We need a pocket Leeb hardness tester for inspectors and maintenance fitters who check steel shafts, castings and welds where they stand. They are often on a ladder, so they must load, fire and read it with one hand. Plan on 3,000 a year. It has to fit in 170 x 60 x 30 mm with everything that sticks out, and weigh under 200 g. The reading must be legible at arm's length.

It must give a standard type D shot: a 5.45 g impact body with a 3 mm tungsten carbide ball, striking at 2.05 m/s within 5 % when fired straight down. Other directions can be corrected in the reading. The speed has to be picked up with the ball no more than 2 mm from the surface. It should work on flat faces and in hollows down to 30 mm radius. Keep loading under 15 N and firing under 5 N. People lean on it with about 30 N and put up to 2 N·m on the support ring. Customers own shaped rings with an M9 x 0.5 internal thread that seat 6 mm behind the contact face, and those must screw on. Scale gets into these things, so the user must be able to clean the impact parts without opening the case. It needn't be sealed, but chips mustn't reach the electronics. I want 40 hours on a charge at a shot a minute, with charging and data through the USB Mini-B leads they already carry.

We assemble and calibrate here. Around us are the usual instrument-trade suppliers for machined, cast, moulded, printed and sheet parts, springs, gears, finishing, circuit boards and catalogue items.

---

**What the shot and the hand demand**

Half of 5.45 g times (2.05 m/s)² is 11.5 mJ. The thumb supplies most of this energy, with a loading force below 15 N; fired downward, the body's weight adds 1.3 mJ. The case sees 30 N along the nose, 2 N·m on the ring and side knocks. Positions below are measured from the contact face along the impact axis.

**1. Put the impact device along one edge, with the electronics beside it**

A separate probe on a lead would make the display smaller to hold, but it occupies a second hand. Putting the electronics behind the device fails on length: the device needs 153 mm and a display panel to be read at arm's length another 62, so 215 mm against 170. Side by side, the case is 54 wide and 24 thick. The axis lies 11 mm from the near edge, and the board, cell and display fill the rest.

**2. Get 11 mJ from a soft spring and let the body fly free**

- The impact spring is 0.4 mm stainless wire, 6.6 outside, with 17 active coils. Its rate is 70,000 x 0.4⁴ / (8 x 6.2³ x 17) = 0.055 N/mm.
- Compressed 20 mm it pushes with 1.1 N and stores 0.5 x 0.055 x 20² = 11 mJ.
- From cocked to a flat surface the body travels 25.2 mm. The spring drives the first 20 and the last 5.2 are free, so it does not push during impact or at the start of the rebound.
- The spring's end coil, 5.8 inside, grips a 6.1 spigot on the guide bush. It therefore stays in the tube when the body is taken out.

The body is 304 stainless, because magnetic steel would disturb the magnet's signal. It is hard chromed to run dry, and 6.95 in a 7 mm bore leaves 0.05 of play. Two flats let air past.

**3. Hold and release the body without a side push**

A sideways sear is simpler, but it rubs one side of the body as it lets go. Instead a four-jaw beryllium copper collet grips an anchor behind the body. The hooks are square and overlap the anchor's head by 0.25 mm all round, so the 1.1 N pull does not cam them open.

A release pin runs down the middle. Its cone spreads a second throat in the collet, opening all four jaws together after about 1.1 mm. The button travels 1.6 mm. It sits on the end face in line with the nose, so the thumb presses the ring onto the work. A button on the side would tend to tip it. Four case ribs stop the button and take any extra thumb force.

**4. Load with a thumb slider**

A plunger on the end would stand out by its whole stroke, where a pocket could work it. A slider needs no such projection and lies under the thumb. Its 27.5 mm stroke is the body's 26.7 mm travel plus 0.8 for the hooks to pass the anchor's head.

The slider drives an aluminium loading tube over the guide tube. Inside, the return spring has a rate of 79,000 x 0.7⁴ / (8 x 8.5³ x 19) = 0.20 N/mm. It gives 5.2 N at rest and 10.8 N at full stroke. At rest it exceeds the impact spring by 4.1 N, which keeps the collet seated on the bush.

If the slider snaps back, the body runs on 1.7 mm and stops on the hardened release pin, sparing the jaws.

**5. Keep knocks and torque out of the guide tube's bore**

If the case held the guide tube directly, every knock on the ring would bend the bore. A 6061 aluminium nose sleeve takes the load instead, at the tube's threaded front end. The shells grip it at two places 26 mm apart, and two 5 mm moulded dowels stop it turning. At 2 N·m each dowel carries 2000 / (2 x 8) = 125 N, or about 16 MPa on the sleeve's 1.55 mm wall. The cored ABS dowel is weakest at its root, 2 mm further out: 125 x 2 = 250 N·mm bends it to about 21 MPa, before its sharp corner is counted, where ABS yields near 40.

The price is eddy currents in the aluminium, which I estimate lower the reading by 1 to 3 %. Calibration has to remove that.

**6. Read the speed just before contact**

The bobbin of a 600-turn coil sits against the nose's end wall, so a machined face fixes its place. With the ball on flat work, the magnet's centre is 3.4 mm behind the coil's. I expect the signal to peak about 0.4 mm before contact.

The ring's flat face is 17.8 mm across inside its chamfer. A 30 mm radius hollow is 1.35 mm deep over that width, and the ball can reach 1.5 mm past the face. The signal then peaks 0.4 + 1.35 = about 1.8 mm before contact, because the coil stays where it is. A magnet 0.6 mm further forward in the body would give a safer 1 mm on flat work, but about 2.4 mm in the hollow, past the 2 mm allowed. The place chosen leaves little room on flat work, where a test must show the peak still ahead of contact.

**7. Power and dirt**

The 0.5 Ah, 3.7 V cell holds 1.85 Wh. The estimated draw is 0.14 W for 8 s after a shot and 0.02 W for the rest of the minute, a mean of 0.036 W. A wall in both shells stands between the slider's slot and the board and cell. Chips can still get round it, into the nose sleeve's open rear end and out of its 5.2 mm lead hole. That hole needs a seal, which isn't in the model yet.

**How the pieces are made at 3,000 a year**

- **Shells (ABS), slider (acetal), power button (TPE), bobbin (PA6):** injection moulded. They need draft, even walls and cored bosses. The end holes are split on the parting plane, and the front shell's hooks need one slide.
- **Ring, sleeve, bush, anchor, collet, loading tube, release pin and button:** turned, with reliefs behind shoulders and room under taps. The sleeve, loading tube and button are anodised with masked threads.
- **Guide tube:** turned from 304, ground outside and honed inside, so its bore stays open from end to end.
- **Impact body:** turned, milled, ground and chromed. The ball is swaged in under a thin lip.
- **Catch tube:** 304, with its ends turned and a screwdriver slot milled.
- **Window and light pipe:** laser-cut acrylic, each of one thickness.
- **Keypad:** 0.26 mm polycarbonate film, formed and trimmed, with shallow sloped keys.
- **Springs, coil, board and foam pads:** coiled, wound, fabricated and die cut.
- **Bought:** ball, magnet, display, cell, switches and eight thread-forming screws.

**Order of assembly**

1. Swage the ball into the body; glue in the magnet and press in the anchor.
2. Glue the wound bobbin into the nose, with its leads out of the side hole. Screw in the guide tube and lock it.
3. Screw the collet to the catch tube, pass it through the bush, press the impact spring onto the spigot, and screw the bush into the guide tube.
4. Add the return spring and loading tube. Turn the catch tube in until the ends are flush, and lock the threads.
5. Insert the body, screw on the ring, then add the release pin with its button and spring. Peg the slider into the loading tube.
6. Fit the light pipe, window, keypad, board with display, and power button to the front shell.
7. Lay in the impact device. Tape the cell into the rear shell, plug in the coil and cell, then snap and screw on the rear shell. Calibrate on test blocks.

**Check against the brief**

| Target | Verdict |
|---|---|
| 170 x 60 x 30 mm | Met: 153 x 54 x 26, with button and slider |
| Under 200 g | Met: about 160 g |
| 5.45 g body, 3 mm carbide ball | Ball met; body 4.22 + anchor 0.65 + magnet 0.37 + ball 0.21 = 5.45 g, to be weighed |
| 2.05 m/s ± 5 % downward | About 2.07 m/s estimated; to be tested |
| Pick-up within 2 mm | About 0.4 mm expected on flat work and 1.8 mm in a 30 mm radius hollow; both to be tested |
| Hollows to 30 mm radius | Reach met, 1.5 mm for 1.35; the reading there is to be tested, because the pick-up is early |
| Loading under 15 N | 10.8 N from the spring, about 12 with the jaws; friction to be tested |
| Firing under 5 N | About 4.1 N at release, up to 4.7 at the stop; to be tested |
| 30 N on the ring | Met: the shells' drafted front face sees about 4 MPa if only a strip 2 mm high bears on each side at the parting; the button's four ribs see 3 to 4 MPa, a tenth of ABS's yield |
| 2 N·m on the ring | Dowels not yet shown to hold: their roots need a fillet and a torque test; the guide tube's thread locker sees about 5 MPa, to be tested |
| Customers' M9 x 0.5 rings | Met: same thread, seat at 6 mm |
| Cleaning with the case shut | Met: unscrew the ring and the fired body drops out |
| Chips kept from electronics | Open: wall fitted, but the lead hole must be sealed, then tested |
| 40 hours | 1.85 / 0.036 = 51 h; draw to be tested |
| USB Mini-B | Port in the end face; charging and data to be tested |
| One hand, legible at arm's length | To be tested with users |

Known trade-offs: fired straight up, the body arrives at roughly 1.82 m/s, so the reading depends on the direction correction. With the screen always bright, the cell lasts only 1.85 / 0.14 = 13 hours. Still open: a slider let go at full stroke stops metal on metal, with up to 8 N x 27.5 mm = 220 mJ going into the collet and bush. Before release, the stress in them and their locked threads must be worked out, or a buffer added.

design.py (build123d, millimetres) builds the pieces and their assembly, and ends with product, the parts list, where each made piece names the folder of its shop programs. Its other words: bodies: what moves as one, the first standing still; joins: how the copies of a body hold; joints: a tree, each at 0 in the pose drawn; after: joints that move first; stops: copies that meet at the end of a range; followers: pushed along until they touch; springs: their two ends; cables: drawn only; order: each copy with the way it comes from, and how far; show: about six seconds of the product at work; along: threaded on before the wire is fixed; in_place: wound, tied or threaded where it sits; limbs: a latch, tab or flap that bends as part of its piece; yearly: how many are made in a year; spec: the ratings, loads, sizes and flows of such a product; harnesses: wires and cables with their ends, holds and runs, cut to length. Part 1 of 2:

FILE: design.py
"""Pocket Leeb hardness tester with a built-in type D impact device.

It lies on its back. X runs along the impact axis from the contact face. Case pieces have z = 0 on the
parting plane; round pieces are built along their own Z, from the end nearer the work.
"""

from math import radians, tan

from build123d import *


# Case
HALF = 12  # thickness of one shell, and height of the impact axis
NECK_X, END_X, NEAR_Y, FAR_Y = 27.5, 152, -11, 43
SHOULDER_X, SHOULDER_ANGLE = 32.3, 17.5
NECK_R, SHOULDER_R, CORNER_R = 5, 10, 5
BEVEL, BEVEL_R, SIDE_DRAFT = 3, 1.5, 1.5
WALL, DRAFT, RIB = 2, 0.6, 1.2
FLOOR = HALF - WALL
LIP_X, LIP_H, LIP_T, LIP_PLAY = 31, 1.5, 0.95, 0.1
SNAPS_X, SNAP_L, SNAP_T, SNAP_Y, SNAP_Z, SNAP_BARB, SNAP_LEAD = (43, 84, 124), 8, 0.8, -9.3, 5.5, 0.5, 1.5  # shut the side that has no room for screws
DISH_X, DISH_D, DISH_DEPTH = 44, 13.5, 1.8
GROOVE_X, GROOVE_Y, GROOVE_L, GROOVE_W, GROOVE_DEPTH = 46, 13.5, 17.5, 1, 0.5
BAND_X0, BAND_X1, BAND_W, BAND_DEPTH, BAND_CROWN_R = 53, 146, 11.6, 0.8, 25
GRIP_PITCH, GRIP_W, GRIP_L, FRONT_GRIPS, REAR_GRIPS = 3, 1.4, 10, 3, 11
SLOT_X, SLOT_W, SKIRT_Z = 62, 10.2, 6.7  # depth of the skirt
POWER_Y, USB_Y, BUTTON_D, BUTTON_PLAY, GUARD_D, GUARD_H = 30, 16, 8.8, 0.4, 12, 0.4
USB_W, USB_H, USB_PLAY = 7.7, 3.9, 0.5  # USB Mini-B receptacle
TAIL_SEAT_X, CRADLES_X, SEAT_RIB_X, STOP_RIB_Y, DUST_WALL_Y = 54.5, (64, 104), 141.5, 2.2, 8.8
CASE_SCREWS = [(41, 12), (48.5, 35), (143, 7.3), (144.5, 36)]
BOARD_SCREWS = [(51, 16), (51, 28), (127, 16), (127, 36)]
SCREW_D, BOARD_SCREW_L, CASE_SCREW_L, SCREW_HEAD_D = 2.2, 6.5, 9.5, 4.2
PILOT_D, BOSS_D, WELL_D, CLEAR_D = 1.6, 4.6, 4.8, 2.5

# Window, keypad, charge lamp
PANEL_Y = 26.2
WINDOW_X, WINDOW_L, WINDOW_W, WINDOW_R, WINDOW_T, WINDOW_SUNK, WINDOW_SLOPE = 89.2, 65, 21.6, 4, 1, 1.1, 27
LEDGE_Z, LEDGE_T, VIEW_L, VIEW_W = HALF - WINDOW_SUNK - WINDOW_T, 1.2, 57, 15  # behind the window
KEYPAD_X, KEYPAD_L, KEYPAD_W, KEYPAD_R, KEYPAD_T, KEYPAD_SUNK = 136.5, 21.5, 26, 1, 0.26, 0.35  # film and recess depth
KEY_L, KEY_W, KEY_PITCH, KEY_RISE = 16, 6.5, 8, 0.3
KEYS = [(KEYPAD_X, PANEL_Y + i * KEY_PITCH) for i in (1, 0, -1)]
LAMP_X, LAMP_Y, PIPE_L, PIPE_T = 47.5, 23.2, 3, 1.5
KEY_HOLE_D, KEY_WELL, PIPE_FOOT_L, PIPE_Z = 4.4, 0.6, 5, 6.2

# Electronics
BOARD_Z, BOARD_T = 3.3, 1.6
BOARD_TOP = BOARD_Z + BOARD_T
BOARD_X0, BOARD_X1, BOARD_Y0, BOARD_Y1 = 45, 150.6, 10.1, 40.3
OLED_L, OLED_W, OLED_T, OLED_Y, OLED_PAD_T = 62, 24, 2, 24.5, 1.5  # 2.23 inch panel
TAIL_Y, TAIL_NOTCH = OLED_Y - OLED_W / 2, 18
CELL_L, CELL_W, CELL_T, CELL_X, CELL_Y, CELL_PAD_T = 37, 25, 6, 72, 22.5, 0.5
DISPLAY_PAD, CELL_PAD = (OLED_L - 4, OLED_W - 4, 1, OLED_PAD_T), (CELL_L - 7, CELL_W - 5, 1, CELL_PAD_T)  # length, width, corner, thickness
SOUNDER_X, SOUNDER_Y, SOUND_HOLE_D = 94.5, 33.5, 1.5
SOUND_HOLES = [(SOUNDER_X, SOUNDER_Y + i * 2 * SOUND_HOLE_D) for i in (-1, 0, 1)]
COIL_PLUG, CELL_PLUG, TAIL_PLUG, USB_X = (48.5, 22), (126, 25), (WINDOW_X, 18), 145.9  # sockets under the board
SWITCH_W, SWITCH_BODY_H, SWITCH_H, PLUNGER_D, SWITCH_TRAVEL = 6, 3.5, 7, 3.5, 0.25
SIDE_SWITCH_X, SIDE_SWITCH_H, SIDE_SWITCH_REACH, SIDE_TRAVEL = 146, 3.3, 2, 0.2

# Nose
RING_D, RING_L, RING_EDGE, RING_NECK_D, NOSE_X, NOSE_D, NOSE_EDGE_R = 19, 4.7, 0.6, 12, 6, 19.5, 1.5
RING_HOLE_D, RING_LIP, RING_THREAD_L = 5, 1.5, 3.6
NOSE_WALL, NOSE_BORE, NOSE_GROOVE_D, NOSE_GROOVE_W, NOSE_FLANGE_D, NOSE_FLANGE_L = 4, 14.5, 16, 2.2, 17.6, 7.8
NOSE_GROOVE_Z, NOSE_L = NECK_X - NOSE_X, TAIL_SEAT_X + 1.5 - NOSE_X
NOSE_FLANGE_Z = NOSE_GROOVE_Z + NOSE_GROOVE_W
DOWEL_D, DOWEL_HOLE_D, DOWEL_TIP, DOWEL_Z = 5, 5.2, 6.7, NOSE_FLANGE_Z + NOSE_FLANGE_L / 2  # hold the nose against 2 N m on the ring
BOBBIN_X = NOSE_X + NOSE_WALL
BOBBIN_L, BOBBIN_WALL, BOBBIN_D, STEADY_L, LEAD_NOTCH = 17, 0.8, 14.4, 1.5, 2.4
COIL_D, COIL_L, COIL_TURNS, COIL_WIRE, LEAD_Y = 14, 4.4, 600, 0.07, 6.6  # about 0.6 V at 2.05 m/s

# Slider and loading tube
SLIDER_X, SLIDER_L, SLIDER_W, SLIDER_TOP, SLIDER_CROWN_R = 89.5, 24, 9.7, 14, 12
SLIDER_WALL, RUNNER_W, RUNNER_Z, PEG_D, PEG_PLAY, PEG_L, PEG_PITCH = 1.5, 13.4, 5, 2.5, 0.2, 1.15, 14
STROKE = SLIDER_X - SLOT_X
SLOT_END = SLIDER_X + SLIDER_L + 0.5
SLEEVE_X, SLEEVE_D, SLEEVE_L, SLEEVE_BORE, SLEEVE_END = 61.5, 12.7, 77.5, 10.2, 6
PEGS_Z = [SLIDER_X + SLIDER_L / 2 + s * PEG_PITCH / 2 - SLEEVE_X for s in (-1, 1)]

# Impact device
DRILL_POINT = tan(radians(31)) / 2  # depth of a 118 degree point for each mm of diameter
PITCH, RELIEF_W, RELIEF_UNDER, EDGE = 0.5, 0.9, 0.7, 0.3  # all fine threads, their reliefs, broken edges
RING_THREAD, BUSH_THREAD = 9, 8  # ISO fine threads: M9 x 0.5 for nose and support ring, M8 x 0.5 for the bush
BORE, BODY_D, BODY_L, BODY_FLATS, BODY_EDGE = 7, 6.93, 18.5, 5.6, 0.15  # 6.95 once plated; with ball, magnet and anchor it weighs 5.45 g
BODY_TAIL_D, BODY_TAIL_L = 6.7, 4  # clear of the bore where the anchor swells it
BALL_D, BALL_NOSE_D, BALL_LIP, BALL_REACH = 3, 3.8, 0.6, 1.5  # past the contact face: enough for a hollow of R30
BALL_Z = BALL_D / 2 - RING_LIP - BALL_REACH
MAGNET_D, MAGNET_L, MAGNET_Z, MAGNET_HOLE_D = 4, 4, 11.4, 4.1  # the coil's signal peaks with the ball 0.4 off flat work, and 1.8 off a hollow of R30
PLUG_D, PLUG_TIGHT, PLUG_L = 4.5, 0.03, BODY_L - MAGNET_Z - MAGNET_L - 0.1
PLUG_SEAT_Z = BODY_L - PLUG_L - 0.5
ANCHOR_FLANGE_D, ANCHOR_FLANGE_L, ANCHOR_NECK_D, ANCHOR_NECK_L = 5.5, 1, 1.6, 3.5  # the neck lets it be loaded while it stands on the work
ANCHOR_HEAD_D, ANCHOR_HEAD_L, ANCHOR_LAND, ANCHOR_TIP_D = 2.3, 1.4, 0.3, 1.3
COLLET_L, COLLAR_D, COLLAR_Z, COLLAR_END_D, COLLAR_LEAD = 27.5, 5.2, 20.5, 4.8, 0.8
JAW_D, JAW_BORE, SLIT_W, SLIT_L = 3.7, 3, 0.5, 20  # 1.3 N spread the four jaws
HOOK_D, HOOK_Z, CHAMBER_D, CHAMBER_L, THROAT_D, THROAT_Z = 1.8, 1, 2.7, 4, 1.3, 5.6
CATCH_D, CATCH_BORE, SCREWED_IN = 4, 2.2, 4.5  # M4 x 0.5 at both ends
CATCH_TIP_D, CATCH_TIP_L, DRIVE_W, DRIVE_L = 3.3, 2, 0.8, 1  # the tip seats in the collet; a screwdriver slot at the rear
TAPPED, CATCH_REAR_THREAD = SCREWED_IN + 2 * PITCH, SLEEVE_END + 2 * PITCH
THROAT_POINT_Z, CATCH_SEAT_Z = THROAT_Z + (JAW_BORE - THROAT_D) * DRILL_POINT, COLLET_L - SCREWED_IN - CATCH_TIP_L
BUSH_FLANGE_D, BUSH_FLANGE_L, BUSH_TAIL_D, BUSH_L, BUSH_BORE = 9.8, 2, 7.4, 20, 4.1
SPIGOT_D, SPIGOT_L = 6.1, 1.5  # spreads and grips the impact spring's end coil, and stops the collet ahead of it
OVERTRAVEL, OVERRUN = 0.8, 1.7  # of the hooks past the anchor's head; of the cocked body back to the release pin, which spares the jaws a blow
COCKED = STROKE - OVERTRAVEL
BODY_X = RING_LIP + COCKED  # the body stands cocked
ANCHOR_X = BODY_X + BODY_L
COLLET_X = ANCHOR_X + ANCHOR_FLANGE_L + ANCHOR_NECK_L - HOOK_Z
BUSH_X = COLLET_X + COLLET_L + SPIGOT_L
CATCH_X = COLLET_X + CATCH_SEAT_Z
CATCH_L = SLEEVE_X + SLEEVE_L - CATCH_X
TUBE_X, TUBE_D, TUBE_TIP_L, TUBE_MOUTH_D = RING_LIP + 0.1, 10, 1.6, 7.4
TUBE_SHOULDER_Z, TUBE_L = BOBBIN_X - TUBE_X, BUSH_X + SCREWED_IN - TUBE_X
BOBBIN_BORE, BOBBIN_MOUTH, BARREL_D = TUBE_D + 0.1, TUBE_D + 0.4, 12
RETURN_X = BUSH_X + SCREWED_IN + BUSH_FLANGE_L

# Buttons
RELEASE_TRAVEL, POWER_TRAVEL, BUTTON_FLANGE_D, BUTTON_FLANGE_L, STEM_D = 1.6, 0.6, 10.5, 0.9, 5
BUTTON_FLANGE_X = END_X - WALL - 0.1 - BUTTON_FLANGE_L
RELEASE_X, RELEASE_STOP_X = SEAT_RIB_X + RELEASE_TRAVEL + 0.4, BUTTON_FLANGE_X - RELEASE_TRAVEL
RELEASE_PROUD, RELEASE_EDGE_R = 1, 1.5
RELEASE_L, RELEASE_FLANGE_Z = END_X + RELEASE_PROUD - RELEASE_X, BUTTON_FLANGE_X - RELEASE_X
POWER_L, POWER_DISH = END_X + GUARD_H + 0.1 - BUTTON_FLANGE_X, 0.5
POWER_STOP_X, POWER_STEM_L = BUTTON_FLANGE_X - POWER_TRAVEL, BUTTON_FLANGE_X - SIDE_SWITCH_X - SIDE_SWITCH_REACH - 0.1
PIN_D, PIN_PITCH, PIN_TIP_D, PIN_TIP_L, PIN_CONE_L = 2, 0.4, 1.1, 1.3, 2  # M2 into the button; fires after 1.1 of travel
PIN_X = COLLET_X + HOOK_Z + ANCHOR_HEAD_L + OVERRUN
PIN_L = RELEASE_X + SCREWED_IN - PIN_X

# Springs: wire, outside, active coils, free and fitted length
IMPACT_SPRING = (0.4, 6.6, 17, 52.5, BUSH_X - ANCHOR_X)  # 11 mJ over 20; the body flies the last 5 free, at 2.05 m/s downward
RETURN_SPRING = (0.7, 9.2, 19, 73, SLEEVE_X + SLEEVE_L - SLEEVE_END - RETURN_X)  # 5 to 11 N
BUTTON_SPRING = (0.6, 6.6, 5, 8.8, BUTTON_FLANGE_X - SEAT_RIB_X)  # 1.6 to 3.5 N

CUT = Mode.SUBTRACT


def rod(d, z0, z1, mode=Mode.ADD):
    with Locations((0, 0, (z0 + z1) / 2)):
        Cylinder(d / 2, z1 - z0, mode=mode)


def cone(d0, d1, z0, z1, mode=Mode.ADD):
    with Locations((0, 0, (z0 + z1) / 2)):
        Cone(d0 / 2, d1 / 2, z1 - z0, mode=mode)


def rod_x(d, x0, x1, y=0, z=0, mode=Mode.ADD):
    with Locations(((x0 + x1) / 2, y, z)):
        Cylinder(d / 2, x1 - x0, rotation=(0, 90, 0), mode=mode)


def rim(builder, d, z):
    """The circular edge of that diameter at that height."""
    return [e for e in builder.edges().filter_by(GeomType.CIRCLE) if abs(2 * e.radius - d) + abs(e.arc_center.Z - z) < 1e-4]


def pad(x, y, length, width, tip, root, r=0, draft=DRAFT, mode=Mode.ADD):
    """A drafted block that has its size at the height tip and widens toward the height root."""
    grow = abs(root - tip) * tan(radians(draft))
    with BuildSketch(Plane((x, y, root), (1, 0, 0), (0, 0, tip - root)), mode=Mode.PRIVATE) as foot:
        Rectangle(length + 2 * grow, width + 2 * grow)
        if r:
            fillet(foot.vertices(), r + grow)
    extrude(foot.sketch, abs(root - tip), taper=draft, mode=mode)


def posts(places, d, tip, root, mode=Mode.ADD):
    """Drafted round bosses or cored holes, of diameter d at the height tip."""
    wide = d + 2 * abs(root - tip) * tan(radians(DRAFT))
    with Locations(*places):
        cone(*((d, wide, tip, root) if tip < root else (wide, d, root, tip)), mode=mode)


def dish(d, depth, x, z, thicker=0, mode=CUT):
    """The ball that leaves a hollow d across in a face at the height z."""
    radius = (d * d / 4 + depth * depth) / (2 * depth)
    with Locations((x, 0, z - depth + radius)):
        Sphere(radius + thicker, rotation=(90, 0, 0), mode=mode)


def outline(inset):
    """Plan of the case, drawn on past the neck."""
    slope = tan(radians(SHOULDER_ANGLE))
    start = NECK_X - 15
    corners = [(start, NEAR_Y), (END_X, NEAR_Y), (END_X, FAR_Y), (SHOULDER_X + (FAR_Y + NEAR_Y) * slope, FAR_Y), (SHOULDER_X, -NEAR_Y), (start, -NEAR_Y)]
    with BuildSketch() as plan:
        with BuildLine():
            FilletPolyline(*corners, radius=[CORNER_R, CORNER_R, CORNER_R, SHOULDER_R, NECK_R, CORNER_R], close=True)
        make_face()
        if inset:
            offset(amount=-inset)
    return plan.sketch


def half_case(inset, side):
    """The solid front (side 1) or rear (side -1) of the case; with an inset, the room inside."""
    with BuildPart() as half:
        extrude(outline(inset), HALF - inset, dir=(0, 0, 1), taper=SIDE_DRAFT)
        chamfer(half.faces().sort_by(Axis.Z)[-1].edges(), BEVEL - 0.6 * inset)
        fillet([e for e in half.edges() if e.center().Z > HALF / 2 + 1 and e.bounding_box().size.Z < 0.01], BEVEL_R - inset / 4)
        split(bisect_by=Plane((NECK_X + inset, 0, 0), z_dir=(1, 0, -tan(radians(1)))))
    return half.part if side > 0 else half.part.mirror(Plane.XY)


def lip(play):
    """The tongue of the rear shell; with play, the rebate that takes it."""
    with BuildPart() as tongue:
        extrude(outline(WALL - LIP_T - play), LIP_H + 2 * play, dir=(0, 0, 1), taper=SIDE_DRAFT)
        extrude(outline(WALL + 5 * play), HALF, dir=(0, 0, 1), mode=CUT)
        split(bisect_by=Plane.YZ.offset(LIP_X - 3 * play))
        with Locations((END_X, POWER_Y / 2, 0)):
            Box(2 * CORNER_R, POWER_Y + GUARD_D - 6 * play, HALF, mode=CUT)
        with Locations(*[(x, NEAR_Y) for x in SNAPS_X]):
            Box(SNAP_L + 2 - 6 * play, 4 * WALL, HALF, mode=CUT)
    return tongue.part


def snaps():
    """The hooks of the front shell."""
    tip, root, back = -SNAP_Z - SNAP_LEAD, FLOOR - 1, SNAP_Y + SNAP_T
    with BuildPart() as blades:
        for x in SNAPS_X:
            pad(x, SNAP_Y, SNAP_L, 2 * WALL, tip, root)
    with BuildPart() as hooks:
        with BuildSketch(Plane.YZ):
            Polygon((SNAP_Y, root), (SNAP_Y, -SNAP_Z), (SNAP_Y - SNAP_BARB, -SNAP_Z), (SNAP_Y - SNAP_BARB, -SNAP_Z - 0.3),
                    (SNAP_Y + 0.1, tip), (back, tip), (back + 0.3, root), align=None)
        extrude(amount=END_X)
        add(blades.part, mode=Mode.INTERSECT)
    return hooks.part


def snap_ways():
    """The grooves in the rear shell's wall that lead the hooks to their ledges."""
    with BuildPart() as ways:
        for x in SNAPS_X:
            pad(x, SNAP_Y - LIP_PLAY + 0.5, SNAP_L + 0.8, 1, LIP_PLAY - SNAP_Z, 0)
    return ways.part


def end_holes():
    """Holes for nose, buttons and socket, split between the shells."""
    with BuildPart() as holes:
        rod_x(NOSE_GROOVE_D, NECK_X - 1, NECK_X + WALL + 1)
        pad(BOARD_X1 - 1, USB_Y + 0.4, 2.5, 13.6, BOARD_TOP + 0.3, 0)  # the board carries the socket out to the end face
        for y in (0, POWER_Y):
            rod_x(BUTTON_D + BUTTON_PLAY, END_X - WALL - 0.5, END_X + 2, y)
        with BuildSketch(Plane.YZ.offset(END_X - WALL - 0.5)) as port:
            with Locations((USB_Y, BOARD_Z - USB_H / 2)):
                Trapezoid(USB_W + USB_PLAY + 0.1, USB_H + USB_PLAY, 89)
            fillet(port.vertices(), 0.7)
        extrude(amount=2 * WALL)
    return holes.part


def shell(side, inner):
    """One shell with its inner features, guard rings and end holes."""
    outside = half_case(0, side)
    with BuildPart() as guards:
        for y in (0, POWER_Y):
            rod_x(GUARD_D, END_X - 1, END_X + 2, y)
        add(outside.moved(Location((GUARD_H, 0, 0))), mode=Mode.INTERSECT)
    with BuildPart() as stops:  # take the thumb's force from the release button's flange
        for y in (-STOP_RIB_Y, STOP_RIB_Y):
            pad((SEAT_RIB_X - RIB / 2 + RELEASE_STOP_X) / 2, y, RELEASE_STOP_X - SEAT_RIB_X + RIB / 2 - 0.1, RIB, 0, side * (FLOOR + 0.5))
        rod_x(BUTTON_SPRING[1] + 0.7, SEAT_RIB_X - RIB, END_X, mode=CUT)
    with BuildPart() as ribs:
        add(inner)
        add(stops.part)
        pad(SEAT_RIB_X - RIB / 2, (NEAR_Y + 6) / 2, RIB, 6 - NEAR_Y, 0, side * (FLOOR + 0.5))  # seat of the button spring
        rod_x(PIN_D + 0.6, SEAT_RIB_X - 2 * RIB, SEAT_RIB_X + RIB, mode=CUT)
        pad(TAIL_SEAT_X, (NEAR_Y + DUST_WALL_Y) / 2, RIB, DUST_WALL_Y - NEAR_Y, 0, side * (FLOOR + 0.5))  # second seat of the nose
        pad((TAIL_SEAT_X + SEAT_RIB_X) / 2, DUST_WALL_Y, SEAT_RIB_X - TAIL_SEAT_X + RIB, RIB, 0, side * (FLOOR + 0.5))  # keeps chips off board and cell
        rod_x(NOSE_GROOVE_D, TAIL_SEAT_X - RIB, TAIL_SEAT_X + RIB, mode=CUT)
        add(half_case(WALL / 2, side), mode=Mode.INTERSECT)
    with BuildPart() as body:
        add(outside)
        add(half_case(WALL, side), mode=CUT)
        add(guards.part)
        add(ribs.part)
        add(end_holes(), mode=CUT)
        posts([(NOSE_X + DOWEL_Z, 0)], DOWEL_D, side * DOWEL_TIP, side * FLOOR)
        chamfer(rim(body, DOWEL_D, side * DOWEL_TIP), EDGE)
        posts([(NOSE_X + DOWEL_Z, 0)], DOWEL_D - 2 * RIB - 0.2, side * FLOOR, 0, CUT)
    return body.part


def front_openings():
    """All that is sunk into the face, or goes through it."""
    grips = [SLOT_X - GRIP_W / 2 + 0.1 - i * GRIP_PITCH for i in range(FRONT_GRIPS)]
    grips += [SLOT_END + GRIP_W / 2 - 0.1 + i * GRIP_PITCH for i in range(REAR_GRIPS)]
    with BuildPart() as ribs:
        for x in grips:
            pad(x, 0, GRIP_W - 0.2, GRIP_L, HALF, FLOOR, 0.4, 5)
        rod_x(2 * BAND_CROWN_R, BAND_X0, BAND_X1, z=HALF - 0.1 - BAND_CROWN_R, mode=Mode.INTERSECT)
    with BuildPart() as cuts:
        pad((BAND_X0 + BAND_X1) / 2, 0, BAND_X1 - BAND_X0, BAND_W, FLOOR + 0.2, HALF + 1, 1.5, 3)
        rod_x(2 * BAND_CROWN_R, BAND_X0 - 1, BAND_X1 + 1, z=HALF - BAND_DEPTH - BAND_CROWN_R, mode=CUT)
        add(ribs.part, mode=CUT)
        pad((SLOT_X + SLOT_END) / 2, 0, SLOT_END - SLOT_X, SLOT_W, SKIRT_Z, HALF + 1)
        dish(DISH_D, DISH_DEPTH, DISH_X, HALF, mode=Mode.ADD)
        pad(GROOVE_X, GROOVE_Y, GROOVE_L, GROOVE_W, HALF - GROOVE_DEPTH, HALF + 1, 0.4, 3)
        pocket = (WINDOW_X, PANEL_Y, WINDOW_L + 0.4, WINDOW_W + 0.4)
        pad(*pocket, HALF - WINDOW_SUNK, HALF, WINDOW_R + 0.2, 90 - WINDOW_SLOPE)
        pad(*pocket, LEDGE_Z, HALF, WINDOW_R + 0.2, 0)
        pad(WINDOW_X, PANEL_Y, VIEW_L, VIEW_W, LEDGE_Z - LEDGE_T, HALF, 1, 3)
        pad(KEYPAD_X, PANEL_Y, KEYPAD_L + 0.3, KEYPAD_W + 0.3, HALF - KEYPAD_SUNK, HALF + 1, KEYPAD_R + 0.1, 3)
        for x, y in KEYS:  # each key sinks into a well of its own; the film is stuck down all round it
            pad(x, y, KEY_L + 1, KEY_W + 0.5, HALF - KEYPAD_SUNK - KEY_WELL, HALF, 1, 3)
        posts(KEYS, KEY_HOLE_D, FLOOR, HALF)
        pad(LAMP_X, LAMP_Y, PIPE_L + 0.4, PIPE_T + 0.4, FLOOR, HALF + 1)
        split(bisect_by=Plane.XY.offset(HALF), keep=Keep.BOTTOM)
    return cuts.part


def pilot_holes():
    with BuildPart() as holes:
        posts(CASE_SCREWS, PILOT_D, FLOOR, 0)
        posts(BOARD_SCREWS, PILOT_D, FLOOR + 0.5, BOARD_TOP)
    return holes.part


def make_front_shell():
    with BuildPart() as inner:
        dish(DISH_D, DISH_DEPTH, DISH_X, HALF, WALL, Mode.ADD)
        pad((BAND_X0 + BAND_X1) / 2, 0, BAND_X1 - BAND_X0 + 1, BAND_W + 1, FLOOR - BAND_DEPTH, HALF, 2, 30)
        pad((SLOT_X + SLOT_END) / 2, 0, SLOT_END - SLOT_X + 2 * RIB + 0.2, SLOT_W + 2 * RIB + 0.2, SKIRT_Z, HALF, RIB)  # guides the slider
        pad(WINDOW_X, PANEL_Y, WINDOW_L + 2, WINDOW_W + 2, LEDGE_Z - LEDGE_T, HALF, WINDOW_R + 1, 45)
        posts(CASE_SCREWS, BOSS_D, 0, HALF)
        posts(BOARD_SCREWS, BOSS_D, BOARD_TOP, HALF)
    with BuildPart() as front:
        add(shell(1, inner.part))
        add(lip(LIP_PLAY), mode=CUT)
        add(snaps())
        add(front_openings(), mode=CUT)
        add(pilot_holes(), mode=CUT)
    return front.part


def rear_openings():
    """Screw wells, sound holes, and the windows that form the hooks' ledges"""
    with BuildPart() as cuts:
        posts(CASE_SCREWS, WELL_D, -WALL, -HALF)
        posts(CASE_SCREWS, CLEAR_D, 0, -WALL)
        posts(SOUND_HOLES, SOUND_HOLE_D, -FLOOR, -HALF)
        for x in SNAPS_X:
            pad(x, SNAP_Y + (SNAP_T - SNAP_BARB) / 2, SNAP_L + 0.8, SNAP_T + SNAP_BARB + 0.3, LIP_PLAY - SNAP_Z, -HALF)
    return cuts.part


def make_rear_shell():
    with BuildPart() as inner:
        for x in CRADLES_X:
            pad(x, (NEAR_Y + DUST_WALL_Y) / 2, RIB, DUST_WALL_Y - NEAR_Y, -1, -HALF)
        rod_x(SLEEVE_D + 0.4, SLEEVE_X, SLEEVE_X + SLEEVE_L, mode=CUT)
        posts(CASE_SCREWS, WELL_D + 2 * RIB, 0, -HALF)
        pad(CELL_X, CELL_Y + CELL_W / 2 + RIB, CELL_L - 10, RIB, 3 - FLOOR, -HALF)  # the cell's bay, open toward its leads
        pad(CELL_X - CELL_L / 2 - RIB, CELL_Y, RIB, CELL_W - 10, 3 - FLOOR, -HALF)
        pad(POWER_STOP_X - 3, POWER_Y, 6, RIB, -STEM_D / 2 - 0.5, -HALF)  # stops the power button below its stem, as the board does above
    with BuildPart() as rear:
        add(shell(-1, inner.part))
        add(lip(0))
        add(snap_ways(), mode=CUT)
        add(rear_openings(), mode=CUT)
    return rear.part


def slider_hollow():
    """The room under the slider's crown, and the saddle that lies on the loading tube."""
    with BuildPart() as hollow:
        pad(0, 0, SLIDER_L - 2 * SLIDER_WALL - 0.3, SLIDER_W - 2 * SLIDER_WALL - 0.3, SLIDER_TOP, RUNNER_Z, 0.6)
        rod_x(2 * (SLIDER_CROWN_R - SLIDER_WALL), -SLIDER_L, SLIDER_L, z=SLIDER_TOP - SLIDER_CROWN_R, mode=Mode.INTERSECT)
        rod_x(SLEEVE_D, -SLIDER_L, SLIDER_L)
    return hollow.part


def make_slider():
    lean = 2 * (SLIDER_TOP - SKIRT_Z) * tan(radians(DRAFT))
    with BuildPart() as slider:
        pad(0, 0, SLIDER_L - lean, SLIDER_W - lean, SLIDER_TOP + 0.1, RUNNER_Z, 0.4)
        rod_x(2 * SLIDER_CROWN_R, -SLIDER_L, SLIDER_L, z=SLIDER_TOP - SLIDER_CROWN_R, mode=Mode.INTERSECT)
        fillet(slider.faces().sort_by(Axis.Z)[-1].edges(), 0.3)
        pad(0, 0, SLIDER_L - 2, RUNNER_W, SKIRT_Z - 0.2, RUNNER_Z, 1)  # runs under the slot's skirt
        add(slider_hollow(), mode=CUT)
        pad(0, 0, SLIDER_L - SLIDER_WALL, 0.9, SLEEVE_D / 2, SLIDER_TOP - 1)
        pegs = [(s * PEG_PITCH / 2, 0) for s in (-1, 1)]
        posts(pegs, PEG_D - PEG_PLAY, SLEEVE_D / 2, SLIDER_TOP - 1)
        with Locations(*pegs):
            rod(PEG_D - PEG_PLAY, SLEEVE_D / 2 - PEG_L, SLEEVE_D / 2)
        chamfer(rim(slider, PEG_D - PEG_PLAY, SLEEVE_D / 2 - PEG_L), 0.2)
    return slider.part


def make_power_button():
    with BuildPart() as button:
        rod(BUTTON_FLANGE_D, 0, BUTTON_FLANGE_L)
        rod(BUTTON_D, BUTTON_FLANGE_L, POWER_L)
        fillet(rim(button, BUTTON_D, POWER_L), 0.5)
        dish(BUTTON_D - 2, POWER_DISH, 0, POWER_L)
        rod(STEM_D, -POWER_STEM_L, 0)  # bears on the switch, and gives 0.3 once it has clicked
    return button.part


def make_window():
    with BuildPart() as window:
        with BuildSketch():
            RectangleRounded(WINDOW_L, WINDOW_W, WINDOW_R)
        extrude(amount=WINDOW_T)
    return window.part


def key_domes(lift):
    """The three embossed keys, raised from the height lift."""
    with BuildPart() as keys:
        for _, y in KEYS:
            pad(0, y - PANEL_Y, KEY_L - 1, KEY_W - 1, lift + KEY_RISE, lift, 0.4, 60)
    return keys.part


def make_keypad():
    with BuildPart() as keypad:
        with BuildSketch():
            RectangleRounded(KEYPAD_L, KEYPAD_W, KEYPAD_R)
        extrude(amount=KEYPAD_T)
        add(key_domes(KEYPAD_T))
        add(key_domes(0), mode=CUT)
    return keypad.part


def make_light_pipe():
    with BuildPart() as pipe:
        with BuildSketch():
            Rectangle(PIPE_L, HALF - PIPE_Z, align=(Align.CENTER, Align.MIN))
            Rectangle(PIPE_FOOT_L, FLOOR - PIPE_Z, align=(Align.CENTER, Align.MIN))
        extrude(amount=PIPE_T)
    return pipe.part


def make_support_ring():
    with BuildPart() as ring:
        rod(RING_D, 0, RING_L)
        chamfer(ring.edges().filter_by(GeomType.CIRCLE), RING_EDGE)
        rod(RING_NECK_D, RING_L, NOSE_X)
        rod(RING_HOLE_D, 0, RING_LIP, CUT)
        rod(RING_THREAD - PITCH, RING_LIP, NOSE_X, CUT)
        rod(RING_THREAD, NOSE_X - RING_THREAD_L, NOSE_X, CUT)
    return ring.part


def make_nose_sleeve():
    """The shells hold it at its groove and at its tail, so that a knock on the ring passes the guide tube by."""
    with BuildPart() as nose:
        rod(NOSE_D, 0, NOSE_GROOVE_Z)
        fillet(rim(nose, NOSE_D, 0), NOSE_EDGE_R)
        rod(NOSE_GROOVE_D, NOSE_GROOVE_Z, NOSE_L)
        rod(NOSE_FLANGE_D, NOSE_FLANGE_Z, NOSE_FLANGE_Z + NOSE_FLANGE_L)
        chamfer(rim(nose, NOSE_FLANGE_D, NOSE_FLANGE_Z + NOSE_FLANGE_L), EDGE)
        rod(NOSE_BORE, NOSE_WALL, NOSE_L, CUT)
        rod(RING_THREAD, 0, NOSE_WALL, CUT)
        with Locations((0, 0, DOWEL_Z)), PolarLocations(0, 3, angular_range=270):  # two for the shells' dowels, one for the coil's leads
            rod_x(DOWEL_HOLE_D, 0, NOSE_D, mode=CUT)
    return nose.part


def make_guide_tube():
    with BuildPart() as tube:
        rod(RING_THREAD - RELIEF_UNDER, 0, TUBE_SHOULDER_Z)
        cone(RING_THREAD - RELIEF_UNDER, RING_THREAD, TUBE_TIP_L, TUBE_TIP_L + EDGE)
        rod(RING_THREAD, TUBE_TIP_L + EDGE, TUBE_SHOULDER_Z - RELIEF_W)
        rod(TUBE_D, TUBE_SHOULDER_Z, TUBE_L)
        rod(BORE, 0, TUBE_L, CUT)
        chamfer(rim(tube, BORE, 0), (TUBE_MOUTH_D - BORE) / 2)
        rod(BUSH_THREAD - PITCH, TUBE_L - TAPPED - 2 * PITCH, TUBE_L, CUT)
        rod(BUSH_THREAD, TUBE_L - TAPPED, TUBE_L, CUT)
    return tube.part


def make_guide_bush():
    with BuildPart() as bush:
        rod(SPIGOT_D, -SPIGOT_L, 0)
        rod(BUSH_THREAD, 0, SCREWED_IN - RELIEF_W)
        rod(BUSH_THREAD - RELIEF_UNDER, SCREWED_IN - RELIEF_W, SCREWED_IN)
        rod(BUSH_FLANGE_D, SCREWED_IN, SCREWED_IN + BUSH_FLANGE_L)
        rod(BUSH_TAIL_D, SCREWED_IN, BUSH_L)
        chamfer(rim(bush, SPIGOT_D, -SPIGOT_L) + rim(bush, BUSH_THREAD, 0) + rim(bush, BUSH_TAIL_D, BUSH_L), EDGE)
        rod(BUSH_BORE, -SPIGOT_L, BUSH_L, CUT)
    return bush.part


def make_impact_body(swaged=True):
    """z = 0 is the shoulder that the support ring stops. The ball beds on a spherical seat; the lip is straight until it is in."""
    with BuildPart() as body:
        rod(BODY_D, 0, BODY_L - BODY_TAIL_L - EDGE)
        cone(BODY_D, BODY_TAIL_D, BODY_L - BODY_TAIL_L - EDGE, BODY_L - BODY_TAIL_L)
        rod(BODY_TAIL_D, BODY_L - BODY_TAIL_L, BODY_L)
        chamfer(rim(body, BODY_D, 0), BODY_EDGE)
        Box(BODY_FLATS, 2 * BODY_D, 3 * BODY_L, mode=Mode.INTERSECT)  # air passes the flats
        rod(BALL_NOSE_D, BALL_Z, 0)
        if swaged:
            cone(BALL_NOSE_D - 0.2, BALL_NOSE_D, BALL_Z - BALL_LIP, BALL_Z)
        else:
            rod(BALL_NOSE_D, BALL_Z - BALL_LIP, BALL_Z)
            rod(BALL_D, BALL_Z - BALL_LIP, BALL_Z, CUT)
        with Locations((0, 0, BALL_Z)):
            Sphere(BALL_D / 2, mode=CUT)
        rod(MAGNET_HOLE_D, MAGNET_Z, BODY_L, CUT)
        rod(PLUG_D, PLUG_SEAT_Z, BODY_L, CUT)
    return body.part


def make_anchor():
    head = ANCHOR_FLANGE_L + ANCHOR_NECK_L
    with BuildPart() as anchor:
        rod(PLUG_D + PLUG_TIGHT, -PLUG_L, 0)
        rod(ANCHOR_FLANGE_D, 0, ANCHOR_FLANGE_L)
        chamfer(rim(anchor, PLUG_D + PLUG_TIGHT, -PLUG_L) + rim(anchor, ANCHOR_FLANGE_D, ANCHOR_FLANGE_L), EDGE)
        rod(ANCHOR_NECK_D, ANCHOR_FLANGE_L, head)
        rod(ANCHOR_HEAD_D, head, head + ANCHOR_LAND)
        cone(ANCHOR_HEAD_D, ANCHOR_TIP_D, head + ANCHOR_LAND, head + ANCHOR_HEAD_L)
    return anchor.part


def make_collet():
    with BuildPart() as collet:
        rod(JAW_D, 0, COLLAR_Z)
        rod(COLLAR_D, COLLAR_Z, COLLET_L - COLLAR_LEAD)
        chamfer(rim(collet, COLLAR_D, COLLAR_Z), EDGE)
        cone(COLLAR_D, COLLAR_END_D, COLLET_L - COLLAR_LEAD, COLLET_L)  # slips back through the impact spring
        cone(HOOK_D + HOOK_Z, HOOK_D, 0, HOOK_Z / 2, CUT)  # leads the anchor in
        rod(HOOK_D, 0, HOOK_Z, CUT)
        rod(CHAMBER_D, HOOK_Z, HOOK_Z + CHAMBER_L, CUT)
        rod(THROAT_D, 0, THROAT_Z, CUT)  # the release pin spreads the jaws here
        cone(THROAT_D, JAW_BORE, THROAT_Z, THROAT_POINT_Z, CUT)
        rod(JAW_BORE, THROAT_POINT_Z, COLLET_L, CUT)
        rod(CATCH_D - PITCH, CATCH_SEAT_Z, COLLET_L, CUT)
        rod(CATCH_D, COLLET_L - TAPPED, COLLET_L, CUT)
        with PolarLocations(0, 2, angular_range=180):
            Box(2 * COLLAR_D, SLIT_W, 2 * SLIT_L, mode=CUT)
    return collet.part


def make_catch_tube():
    """A screwdriver, through the loading tube's thread, turns it in until their ends are flush."""
    with BuildPart() as tube:
        rod(CATCH_D, CATCH_TIP_L, CATCH_L)
        chamfer(tube.edges().filter_by(GeomType.CIRCLE), (CATCH_D - CATCH_TIP_D) / 2)
        rod(CATCH_TIP_D, 0, CATCH_TIP_L)
        rod(CATCH_BORE, 0, CATCH_L, CUT)
        with Locations((0, 0, CATCH_L)):
            Box(DRIVE_W, 2 * CATCH_D, 2 * DRIVE_L, mode=CUT)
    return tube.part


def make_loading_tube():
    with BuildPart() as tube:
        rod(SLEEVE_D, 0, SLEEVE_L)
        chamfer(tube.edges().filter_by(GeomType.CIRCLE), EDGE)
        rod(SLEEVE_BORE, 0, SLEEVE_L - SLEEVE_END, CUT)
        rod(CATCH_D, 0, SLEEVE_L, CUT)
        for z in PEGS_Z:
            rod_x(PEG_D, -SLEEVE_D, 0, z=z, mode=CUT)
    return tube.part


def make_release_pin():
    with BuildPart() as pin:
        rod(PIN_TIP_D, 0, PIN_TIP_L)
        cone(PIN_TIP_D, PIN_D, PIN_TIP_L, PIN_TIP_L + PIN_CONE_L)
        rod(PIN_D, PIN_TIP_L + PIN_CONE_L, PIN_L)
        chamfer(rim(pin, PIN_D, PIN_L), EDGE)
    return pin.part


def make_release_button():
    core = PIN_D - PIN_PITCH
    with BuildPart() as button:
        rod(STEM_D, 0, RELEASE_FLANGE_Z)
        rod(BUTTON_FLANGE_D, RELEASE_FLANGE_Z, RELEASE_FLANGE_Z + BUTTON_FLANGE_L)
        rod(BUTTON_D, RELEASE_FLANGE_Z, RELEASE_L)
        fillet(rim(button, BUTTON_D, RELEASE_L), RELEASE_EDGE_R)
        rod(PIN_D, 0, TAPPED, CUT)
        rod(core, 0, TAPPED + 1, CUT)
        cone(core, 0, TAPPED + 1, TAPPED + 1 + core * DRILL_POINT, CUT)
    return button.part


def make_bobbin():
    """Behind the winding its barrel anchors the leads, and a third flange steadies the guide tube in the nose."""
    with BuildPart() as bobbin:
        rod(BOBBIN_D, BOBBIN_WALL + COIL_L, 2 * BOBBIN_WALL + COIL_L)
        rod(BOBBIN_D, BOBBIN_L - STEADY_L, BOBBIN_L)
        with Locations((0, BOBBIN_D / 2, 0)):
            Box(LEAD_NOTCH, BOBBIN_D / 2, 3 * BOBBIN_L, mode=CUT)
        rod(BOBBIN_D, 0, BOBBIN_WALL)
        rod(BARREL_D, 0, BOBBIN_L)
        cone(BOBBIN_MOUTH, BOBBIN_BORE, 0, BOBBIN_L, CUT)
    return bobbin.part


def make_tube(outer, inner, length):
    with BuildPart() as tube:
        rod(outer, 0, length)
        if inner:
            rod(inner, 0, length, CUT)
    return tube.part


def make_coil():
    return make_tube(COIL_D, BARREL_D, COIL_L)


def make_spring(wire, outer, coils, free, fitted):
    return make_tube(outer, outer - 2 * wire, fitted)


def make_impact_spring():
    return make_spring(*IMPACT_SPRING)


def make_return_spring():
    return make_spring(*RETURN_SPRING)


def make_button_spring():
    return make_spring(*BUTTON_SPRING)


def make_board():
    """It passes the case bosses and the display's tail; its edge stops the power button."""
    (front_x, front_y), (rear_x, rear_y) = [(x + s * 2.9, y - 2.9) for (x, y), s in zip(CASE_SCREWS[1::2], (1, -1))]
    stop_x, stop_y = POWER_STOP_X, POWER_Y - GUARD_D / 2
    notch = [(WINDOW_X + s * TAIL_NOTCH / 2, y) for s, y in ((-1, BOARD_Y0), (-1, TAIL_Y), (1, TAIL_Y), (1, BOARD_Y0))]
    with BuildPart() as board:
        with BuildSketch() as plan:
            Polygon((BOARD_X0, BOARD_Y0), *notch, (BOARD_X1, BOARD_Y0), (BOARD_X1, stop_y - 2), (stop_x, stop_y), (stop_x, rear_y), (rear_x, rear_y),
                    (rear_x, BOARD_Y1), (front_x, BOARD_Y1), (front_x, front_y), (BOARD_X0, front_y), align=None)
            fillet(plan.vertices(), 1)
            with Locations(*BOARD_SCREWS):
                Circle(CLEAR_D / 2, mode=CUT)
        extrude(amount=BOARD_T)
    return board.part


def make_slab(length, width, r, thickness):
    with BuildPart() as slab:
        with BuildSketch():
            RectangleRounded(length, width, r)
        extrude(amount=thickness)
    return slab.part


def make_display_pad():
    return make_slab(*DISPLAY_PAD)


def make_cell_pad():
    return make_slab(*CELL_PAD)


def make_display():
    return make_slab(OLED_L, OLED_W, 0.2, OLED_T)


def make_cell():
    with BuildPart() as cell:
        Box(CELL_L, CELL_W, CELL_T, align=(Align.CENTER, Align.CENTER, Align.MIN))
        fillet(cell.edges().filter_by(Axis.X), 1.8)
    return cell.part


def make_key_switch():
    with BuildPart() as switch:
        Box(SWITCH_W, SWITCH_W, SWITCH_BODY_H, align=(Align.CENTER, Align.CENTER, Align.MIN))
        with Locations((0, 0, 0.15)), GridLocations(0, 4.5, 1, 2):
            Box(9, 0.7, 0.3)  # terminals
        rod(PLUNGER_D + 0.1, SWITCH_BODY_H - 2, SWITCH_BODY_H, CUT)
    return switch.part


def make_key_plunger():
    with BuildPart() as plunger:
        rod(PLUNGER_D, SWITCH_BODY_H - 2 + SWITCH_TRAVEL, SWITCH_H)
        chamfer(rim(plunger, PLUNGER_D, SWITCH_H), 0.15)
    return plunger.part


def make_power_switch():
    with BuildPart() as switch:
        with Locations((0, 0, -SIDE_SWITCH_H / 2)):
            Box(2.6, 4.5, SIDE_SWITCH_H)
        rod_x(1.6, -SIDE_TRAVEL, 2, z=-SIDE_SWITCH_H / 2, mode=CUT)
    return switch.part


def make_power_plunger():
    with BuildPart() as plunger:
        rod_x(1.5, 0, SIDE_SWITCH_REACH, z=-SIDE_SWITCH_H / 2)
    return plunger.part


def make_ball():
    with BuildPart() as ball:
        Sphere(BALL_D / 2)
    return ball.part


def make_magnet():
    with BuildPart() as magnet:
        rod(MAGNET_D, 0, MAGNET_L)
        chamfer(magnet.edges().filter_by(GeomType.CIRCLE), 0.15)
    return magnet.part


def make_screw(length):
    with BuildPart() as screw:
        cone(0.4, SCREW_D, -length, 1.8 - length)
        rod(SCREW_D, 1.8 - length, 0)
        rod(SCREW_HEAD_D, 0, 1.8)
        fillet(rim(screw, SCREW_HEAD_D, 1.8), 0.8)
        with Locations((0, 0, 1.8)), PolarLocations(0, 2, angular_range=180):
            Box(2.2, 0.5, 2, mode=CUT)
    return screw.part


def at(x, y, z):
    """A point given from the parting plane."""
    return x, y, HALF + z


def on_axis(x, y=0):
    return Location(at(x, y, 0), (0, 90, 0))

if __name__ == "__main__":
    board_screw, case_screw = make_screw(BOARD_SCREW_L), make_screw(CASE_SCREW_L)
    key_switch, key_plunger = make_key_switch(), make_key_plunger()
    assembly = Compound(children=[
        Location(at(0, 0, 0)) * make_front_shell(),  # Front shell-1
        Location(at(0, 0, 0)) * make_rear_shell(),  # Rear shell-1
        Location(at(WINDOW_X, PANEL_Y, LEDGE_Z)) * make_window(),  # Window-1
        Location(at(KEYPAD_X, PANEL_Y, HALF - KEYPAD_SUNK)) * make_keypad(),  # Keypad-1
        Location(at(LAMP_X, LAMP_Y + PIPE_T / 2, PIPE_Z), (90, 0, 0)) * make_light_pipe(),  # Light pipe-1
        on_axis(BUTTON_FLANGE_X, POWER_Y) * make_power_button(),  # Power button-1
        on_axis(0) * make_support_ring(),  # Support ring-1
        on_axis(NOSE_X) * make_nose_sleeve(),  # Nose sleeve-1
        on_axis(TUBE_X) * make_guide_tube(),  # Guide tube-1
        on_axis(BUSH_X) * make_guide_bush(),  # Guide bush-1
        on_axis(BOBBIN_X) * make_bobbin(),  # Bobbin-1
        on_axis(BOBBIN_X + BOBBIN_WALL) * make_coil(),  # Coil-1
        on_axis(BODY_X) * make_impact_body(),  # Impact body-1
        on_axis(BODY_X + BALL_Z) * make_ball(),  # Ball-1
        on_axis(BODY_X + MAGNET_Z) * make_magnet(),  # Magnet-1
        on_axis(ANCHOR_X) * make_anchor(),  # Anchor-1
        on_axis(ANCHOR_X) * make_impact_spring(),  # Impact spring-1
        on_axis(COLLET_X) * make_collet(),  # Collet-1
        on_axis(CATCH_X) * make_catch_tube(),  # Catch tube-1
        on_axis(RETURN_X) * make_return_spring(),  # Return spring-1
        on_axis(SLEEVE_X) * make_loading_tube(),  # Loading tube-1
        Location(at(SLIDER_X + SLIDER_L / 2, 0, 0)) * make_slider(),  # Slider-1
        on_axis(PIN_X) * make_release_pin(),  # Release pin-1
        on_axis(SEAT_RIB_X) * make_button_spring(),  # Button spring-1
        on_axis(RELEASE_X) * make_release_button(),  # Release button-1
        Location(at(0, 0, BOARD_Z)) * make_board(),  # Board-1
        Location(at(WINDOW_X, OLED_Y, BOARD_TOP)) * make_display_pad(),  # Display pad-1
        Location(at(WINDOW_X, OLED_Y, BOARD_TOP + OLED_PAD_T)) * make_display(),  # Display-1
        *[Location(at(x, y, BOARD_TOP)) * key_switch for x, y in KEYS],  # Key switch
        *[Location(at(x, y, BOARD_TOP)) * key_plunger for x, y in KEYS],  # Key plunger
        Location(at(SIDE_SWITCH_X, POWER_Y, BOARD_Z)) * make_power_switch(),  # Power switch-1
        Location(at(SIDE_SWITCH_X, POWER_Y, BOARD_Z)) * make_power_plunger(),  # Power plunger-1
        Location(at(CELL_X, CELL_Y, -FLOOR)) * make_cell_pad(),  # Cell pad-1
        Location(at(CELL_X, CELL_Y, CELL_PAD_T - FLOOR)) * make_cell(),  # Cell-1
        *[Location(at(x, y, BOARD_Z), (180, 0, 0)) * board_screw for x, y in BOARD_SCREWS],  # Board screw
        *[Location(at(x, y, -WALL), (180, 0, 0)) * case_screw for x, y in CASE_SCREWS],  # Case screw
    ])


def made(name, material, finish, **more):
    return {name: {"folder": name.lower().replace(" ", "_"), "material": material, "finish": finish, **more}}


def thread(male, d, z0, z1, pitch=PITCH):
    return {"male": male, "d": d, "pitch": pitch, "from": [0, 0, z0], "to": [0, 0, z1]}


def slide(name, body, point, axis, travel, start=0, **more):
    return {"name": name, "type": "slide", "on": "case", "moves": body, "at": point, "axis": axis, "range": [start, travel], **more}


def put(way, travel, *copies):
    return {"put": list(copies), "from": way, "travel": travel}


def copies(name, count):
    return [f"{name}-{i + 1}" for i in range(count)]


NOSEWARD, REARWARD, ABOVE, BELOW = [-1, 0, 0], [1, 0, 0], [0, 0, 1], [0, 0, -1]
BLACK, ANODISED = "#1c1c1e plastic", "#1e1e20 anodised"
KEY_SWITCH = "SMD key switch, 6 mm square, 7 high, 1.6 N"
SIDE_SWITCH = "side-push tactile switch 4.5 x 3.4 x 3.3, surface mount, 1.6 N"
JAWS = [(1, 1), (-1, 1), (-1, -1), (1, -1)]

product = {
    "name": "Pocket Leeb hardness tester",
    "yearly": 3000,
    "pieces": {
        **made("Front shell", "ABS", BLACK),
        **made("Rear shell", "ABS", BLACK),
        **made("Slider", "acetal (POM)", "#262628 plastic"),
        **made("Power button", "TPE", BLACK),  # 80 Shore A
        **made("Window", "acrylic", "#14141a tinted clear"),
        **made("Light pipe", "acrylic", "clear"),
        **made("Keypad", "PC", "#dcdde0 plastic", flexible=True),
        **made("Support ring", "free-cutting steel 11SMnPb30", "blackened steel", threads=[thread(False, RING_THREAD, NOSE_X, NOSE_X - RING_THREAD_L)]),
        **made("Nose sleeve", "aluminium 6061-T6", ANODISED, threads=[thread(False, RING_THREAD, 0, NOSE_WALL)]),
        **made("Guide tube", "stainless steel 304", "stainless steel", threads=[thread(True, RING_THREAD, TUBE_TIP_L, TUBE_SHOULDER_Z - RELIEF_W), thread(False, BUSH_THREAD, TUBE_L, TUBE_L - TAPPED)]),
        **made("Guide bush", "brass C360", "brass", threads=[thread(True, BUSH_THREAD, 0, SCREWED_IN - RELIEF_W)]),
        **made("Impact body", "stainless steel 304", "chrome", set=True),  # non-magnetic; hard chrome runs dry in the guide tube
        **made("Anchor", "stainless steel 303", "stainless steel"),
        **made("Collet", "beryllium copper", "copper", threads=[thread(False, CATCH_D, COLLET_L, COLLET_L - TAPPED)]),
        **made("Catch tube", "stainless steel 304", "stainless steel", threads=[thread(True, CATCH_D, CATCH_TIP_L, CATCH_TIP_L + TAPPED), thread(True, CATCH_D, CATCH_L, CATCH_L - CATCH_REAR_THREAD)]),
        **made("Loading tube", "aluminium 6061-T6", ANODISED, threads=[thread(False, CATCH_D, SLEEVE_L, SLEEVE_L - SLEEVE_END)]),
        **made("Release pin", "stainless steel 420", "stainless steel", threads=[thread(True, PIN_D, PIN_L, PIN_L - SCREWED_IN - PIN_PITCH, PIN_PITCH)]),
        **made("Release button", "aluminium 6061-T6", ANODISED, threads=[thread(False, PIN_D, 0, TAPPED, PIN_PITCH)]),
        **made("Impact spring", "stainless steel 304", "stainless steel"),
        **made("Return spring", "spring steel", "steel"),
        **made("Button spring", "spring steel", "steel"),
        **made("Bobbin", "PA6", "white plastic"),
        **made("Coil", "copper winding", "copper"),
        **made("Board", "FR4", "green"),
        **made("Display pad", "foam", "black"),
        **made("Cell pad", "foam", "black"),
        "Ball": {"bought": "tungsten carbide ball 3 mm, 1600 HV", "material": "tungsten carbide", "finish": "steel", "grams": 0.21},
        "Magnet": {"bought": "MAGNET 4x4"},
        "Display": {"bought": "OLED display panel 2.23 inch, 128 x 32, 12 V 0.1 W, 24-way flex tail", "material": "glass", "finish": "#08080a plastic", "grams": 6},
        "Cell": {"bought": "lithium pouch cell 602535, 3.7 V, 0.5 Ah, with protection board and NTC thermistor", "material": "cell in aluminium foil", "finish": "aluminium", "grams": 10},
        "Key switch": {"bought": KEY_SWITCH, "material": "PA6", "finish": "black plastic", "grams": 0.25},
        "Key plunger": {"bought": KEY_SWITCH, "material": "acetal (POM)", "finish": "grey plastic", "grams": 0.07},
        "Power switch": {"bought": SIDE_SWITCH, "material": "PA6", "finish": "steel", "grams": 0.1},
        "Power plunger": {"bought": SIDE_SWITCH, "material": "acetal (POM)", "finish": "black plastic", "grams": 0.01},
        "Board screw": {"bought": f"TAPPING {SCREW_D}x{BOARD_SCREW_L}"},
        "Case screw": {"bought": f"TAPPING {SCREW_D}x{CASE_SCREW_L}"},
    },
    "bodies": {
        "case": ["Front shell-1"],
        "carriage": ["Loading tube-1", "Slider-1", "Catch tube-1", "Collet-1"],
        "striker": ["Impact body-1", "Ball-1", "Magnet-1", "Anchor-1"],
        "trigger": ["Release button-1", "Release pin-1"],
        "power button": ["Power button-1"],
        "power plunger": ["Power plunger-1"],
        **{f"key {n}": [f"Key plunger-{n}"] for n in (1, 2, 3)},
    },
    "joins": [
        *[[name, "Front shell-1", "glue"] for name in ("Window-1", "Keypad-1", "Light pipe-1")],
        ["Front shell-1", "Rear shell-1", "snap"], ["Impact spring-1", "Guide bush-1", "press"],
        ["Bobbin-1", "Nose sleeve-1", "glue"], ["Bobbin-1", "Guide tube-1", "glue"], ["Coil-1", "Bobbin-1", "linked"],
        ["Impact body-1", "Ball-1", "stake"], ["Anchor-1", "Impact body-1", "press"], ["Magnet-1", "Impact body-1", "glue"],
        # thread locker
        ["Guide tube-1", "Nose sleeve-1", "glue"], ["Guide bush-1", "Guide tube-1", "glue"], ["Catch tube-1", "Collet-1", "glue"],
        ["Catch tube-1", "Loading tube-1", "glue"], ["Release pin-1", "Release button-1", "glue"],
        # the pads are double-sided foam tape
        ["Display pad-1", "Board-1", "glue"], ["Display-1", "Display pad-1", "glue"],
        ["Cell pad-1", "Rear shell-1", "glue"], ["Cell-1", "Cell pad-1", "glue"],
        *[[name, "Board-1", "solder"] for name in copies("Key switch", 3) + ["Power switch-1"]],
    ],
    "joints": [
        slide("load", "carriage", at(SLIDER_X, 0, 0), NOSEWARD, STROKE, after={"shot": COCKED}),
        slide("shot", "striker", at(ANCHOR_X, 0, 0), NOSEWARD, COCKED, -OVERRUN, holds_by=["Anchor-1", "Collet-1"]),
        slide("release", "trigger", at(END_X, 0, 0), NOSEWARD, RELEASE_TRAVEL),
        slide("power", "power button", at(END_X, POWER_Y, 0), NOSEWARD, POWER_TRAVEL),
        slide("power click", "power plunger", at(SIDE_SWITCH_X, POWER_Y, BOARD_Z - SIDE_SWITCH_H / 2), NOSEWARD, SIDE_TRAVEL),
        # a finger presses these through the keypad's film, which bends with them
        *[slide(f"key {n}", f"key {n}", at(x, y, BOARD_TOP + SWITCH_H), BELOW, SWITCH_TRAVEL) for n, (x, y) in enumerate(KEYS, 1)],
    ],
    "limbs": [{"name": f"jaw {n}", "of": "Collet-1", "box": [[min(0, 3 * x), min(0, 3 * y), -1], [max(0, 3 * x), max(0, 3 * y), SLIT_L]],
               "at": at(COLLET_X + SLIT_L, 1.3 * y, -1.3 * x), "axis": [0, -x, -y], "range": [0, 1.8]} for n, (x, y) in enumerate(JAWS, 1)],
    "followers": [
        *[{"joint": f"jaw {n}", "between": [f"jaw {n}", "Anchor-1", "Release pin-1"], "toward": -1} for n in (1, 2, 3, 4)],
        {"joint": "power click", "between": ["Power plunger-1", "Power button-1"], "toward": -1},
    ],
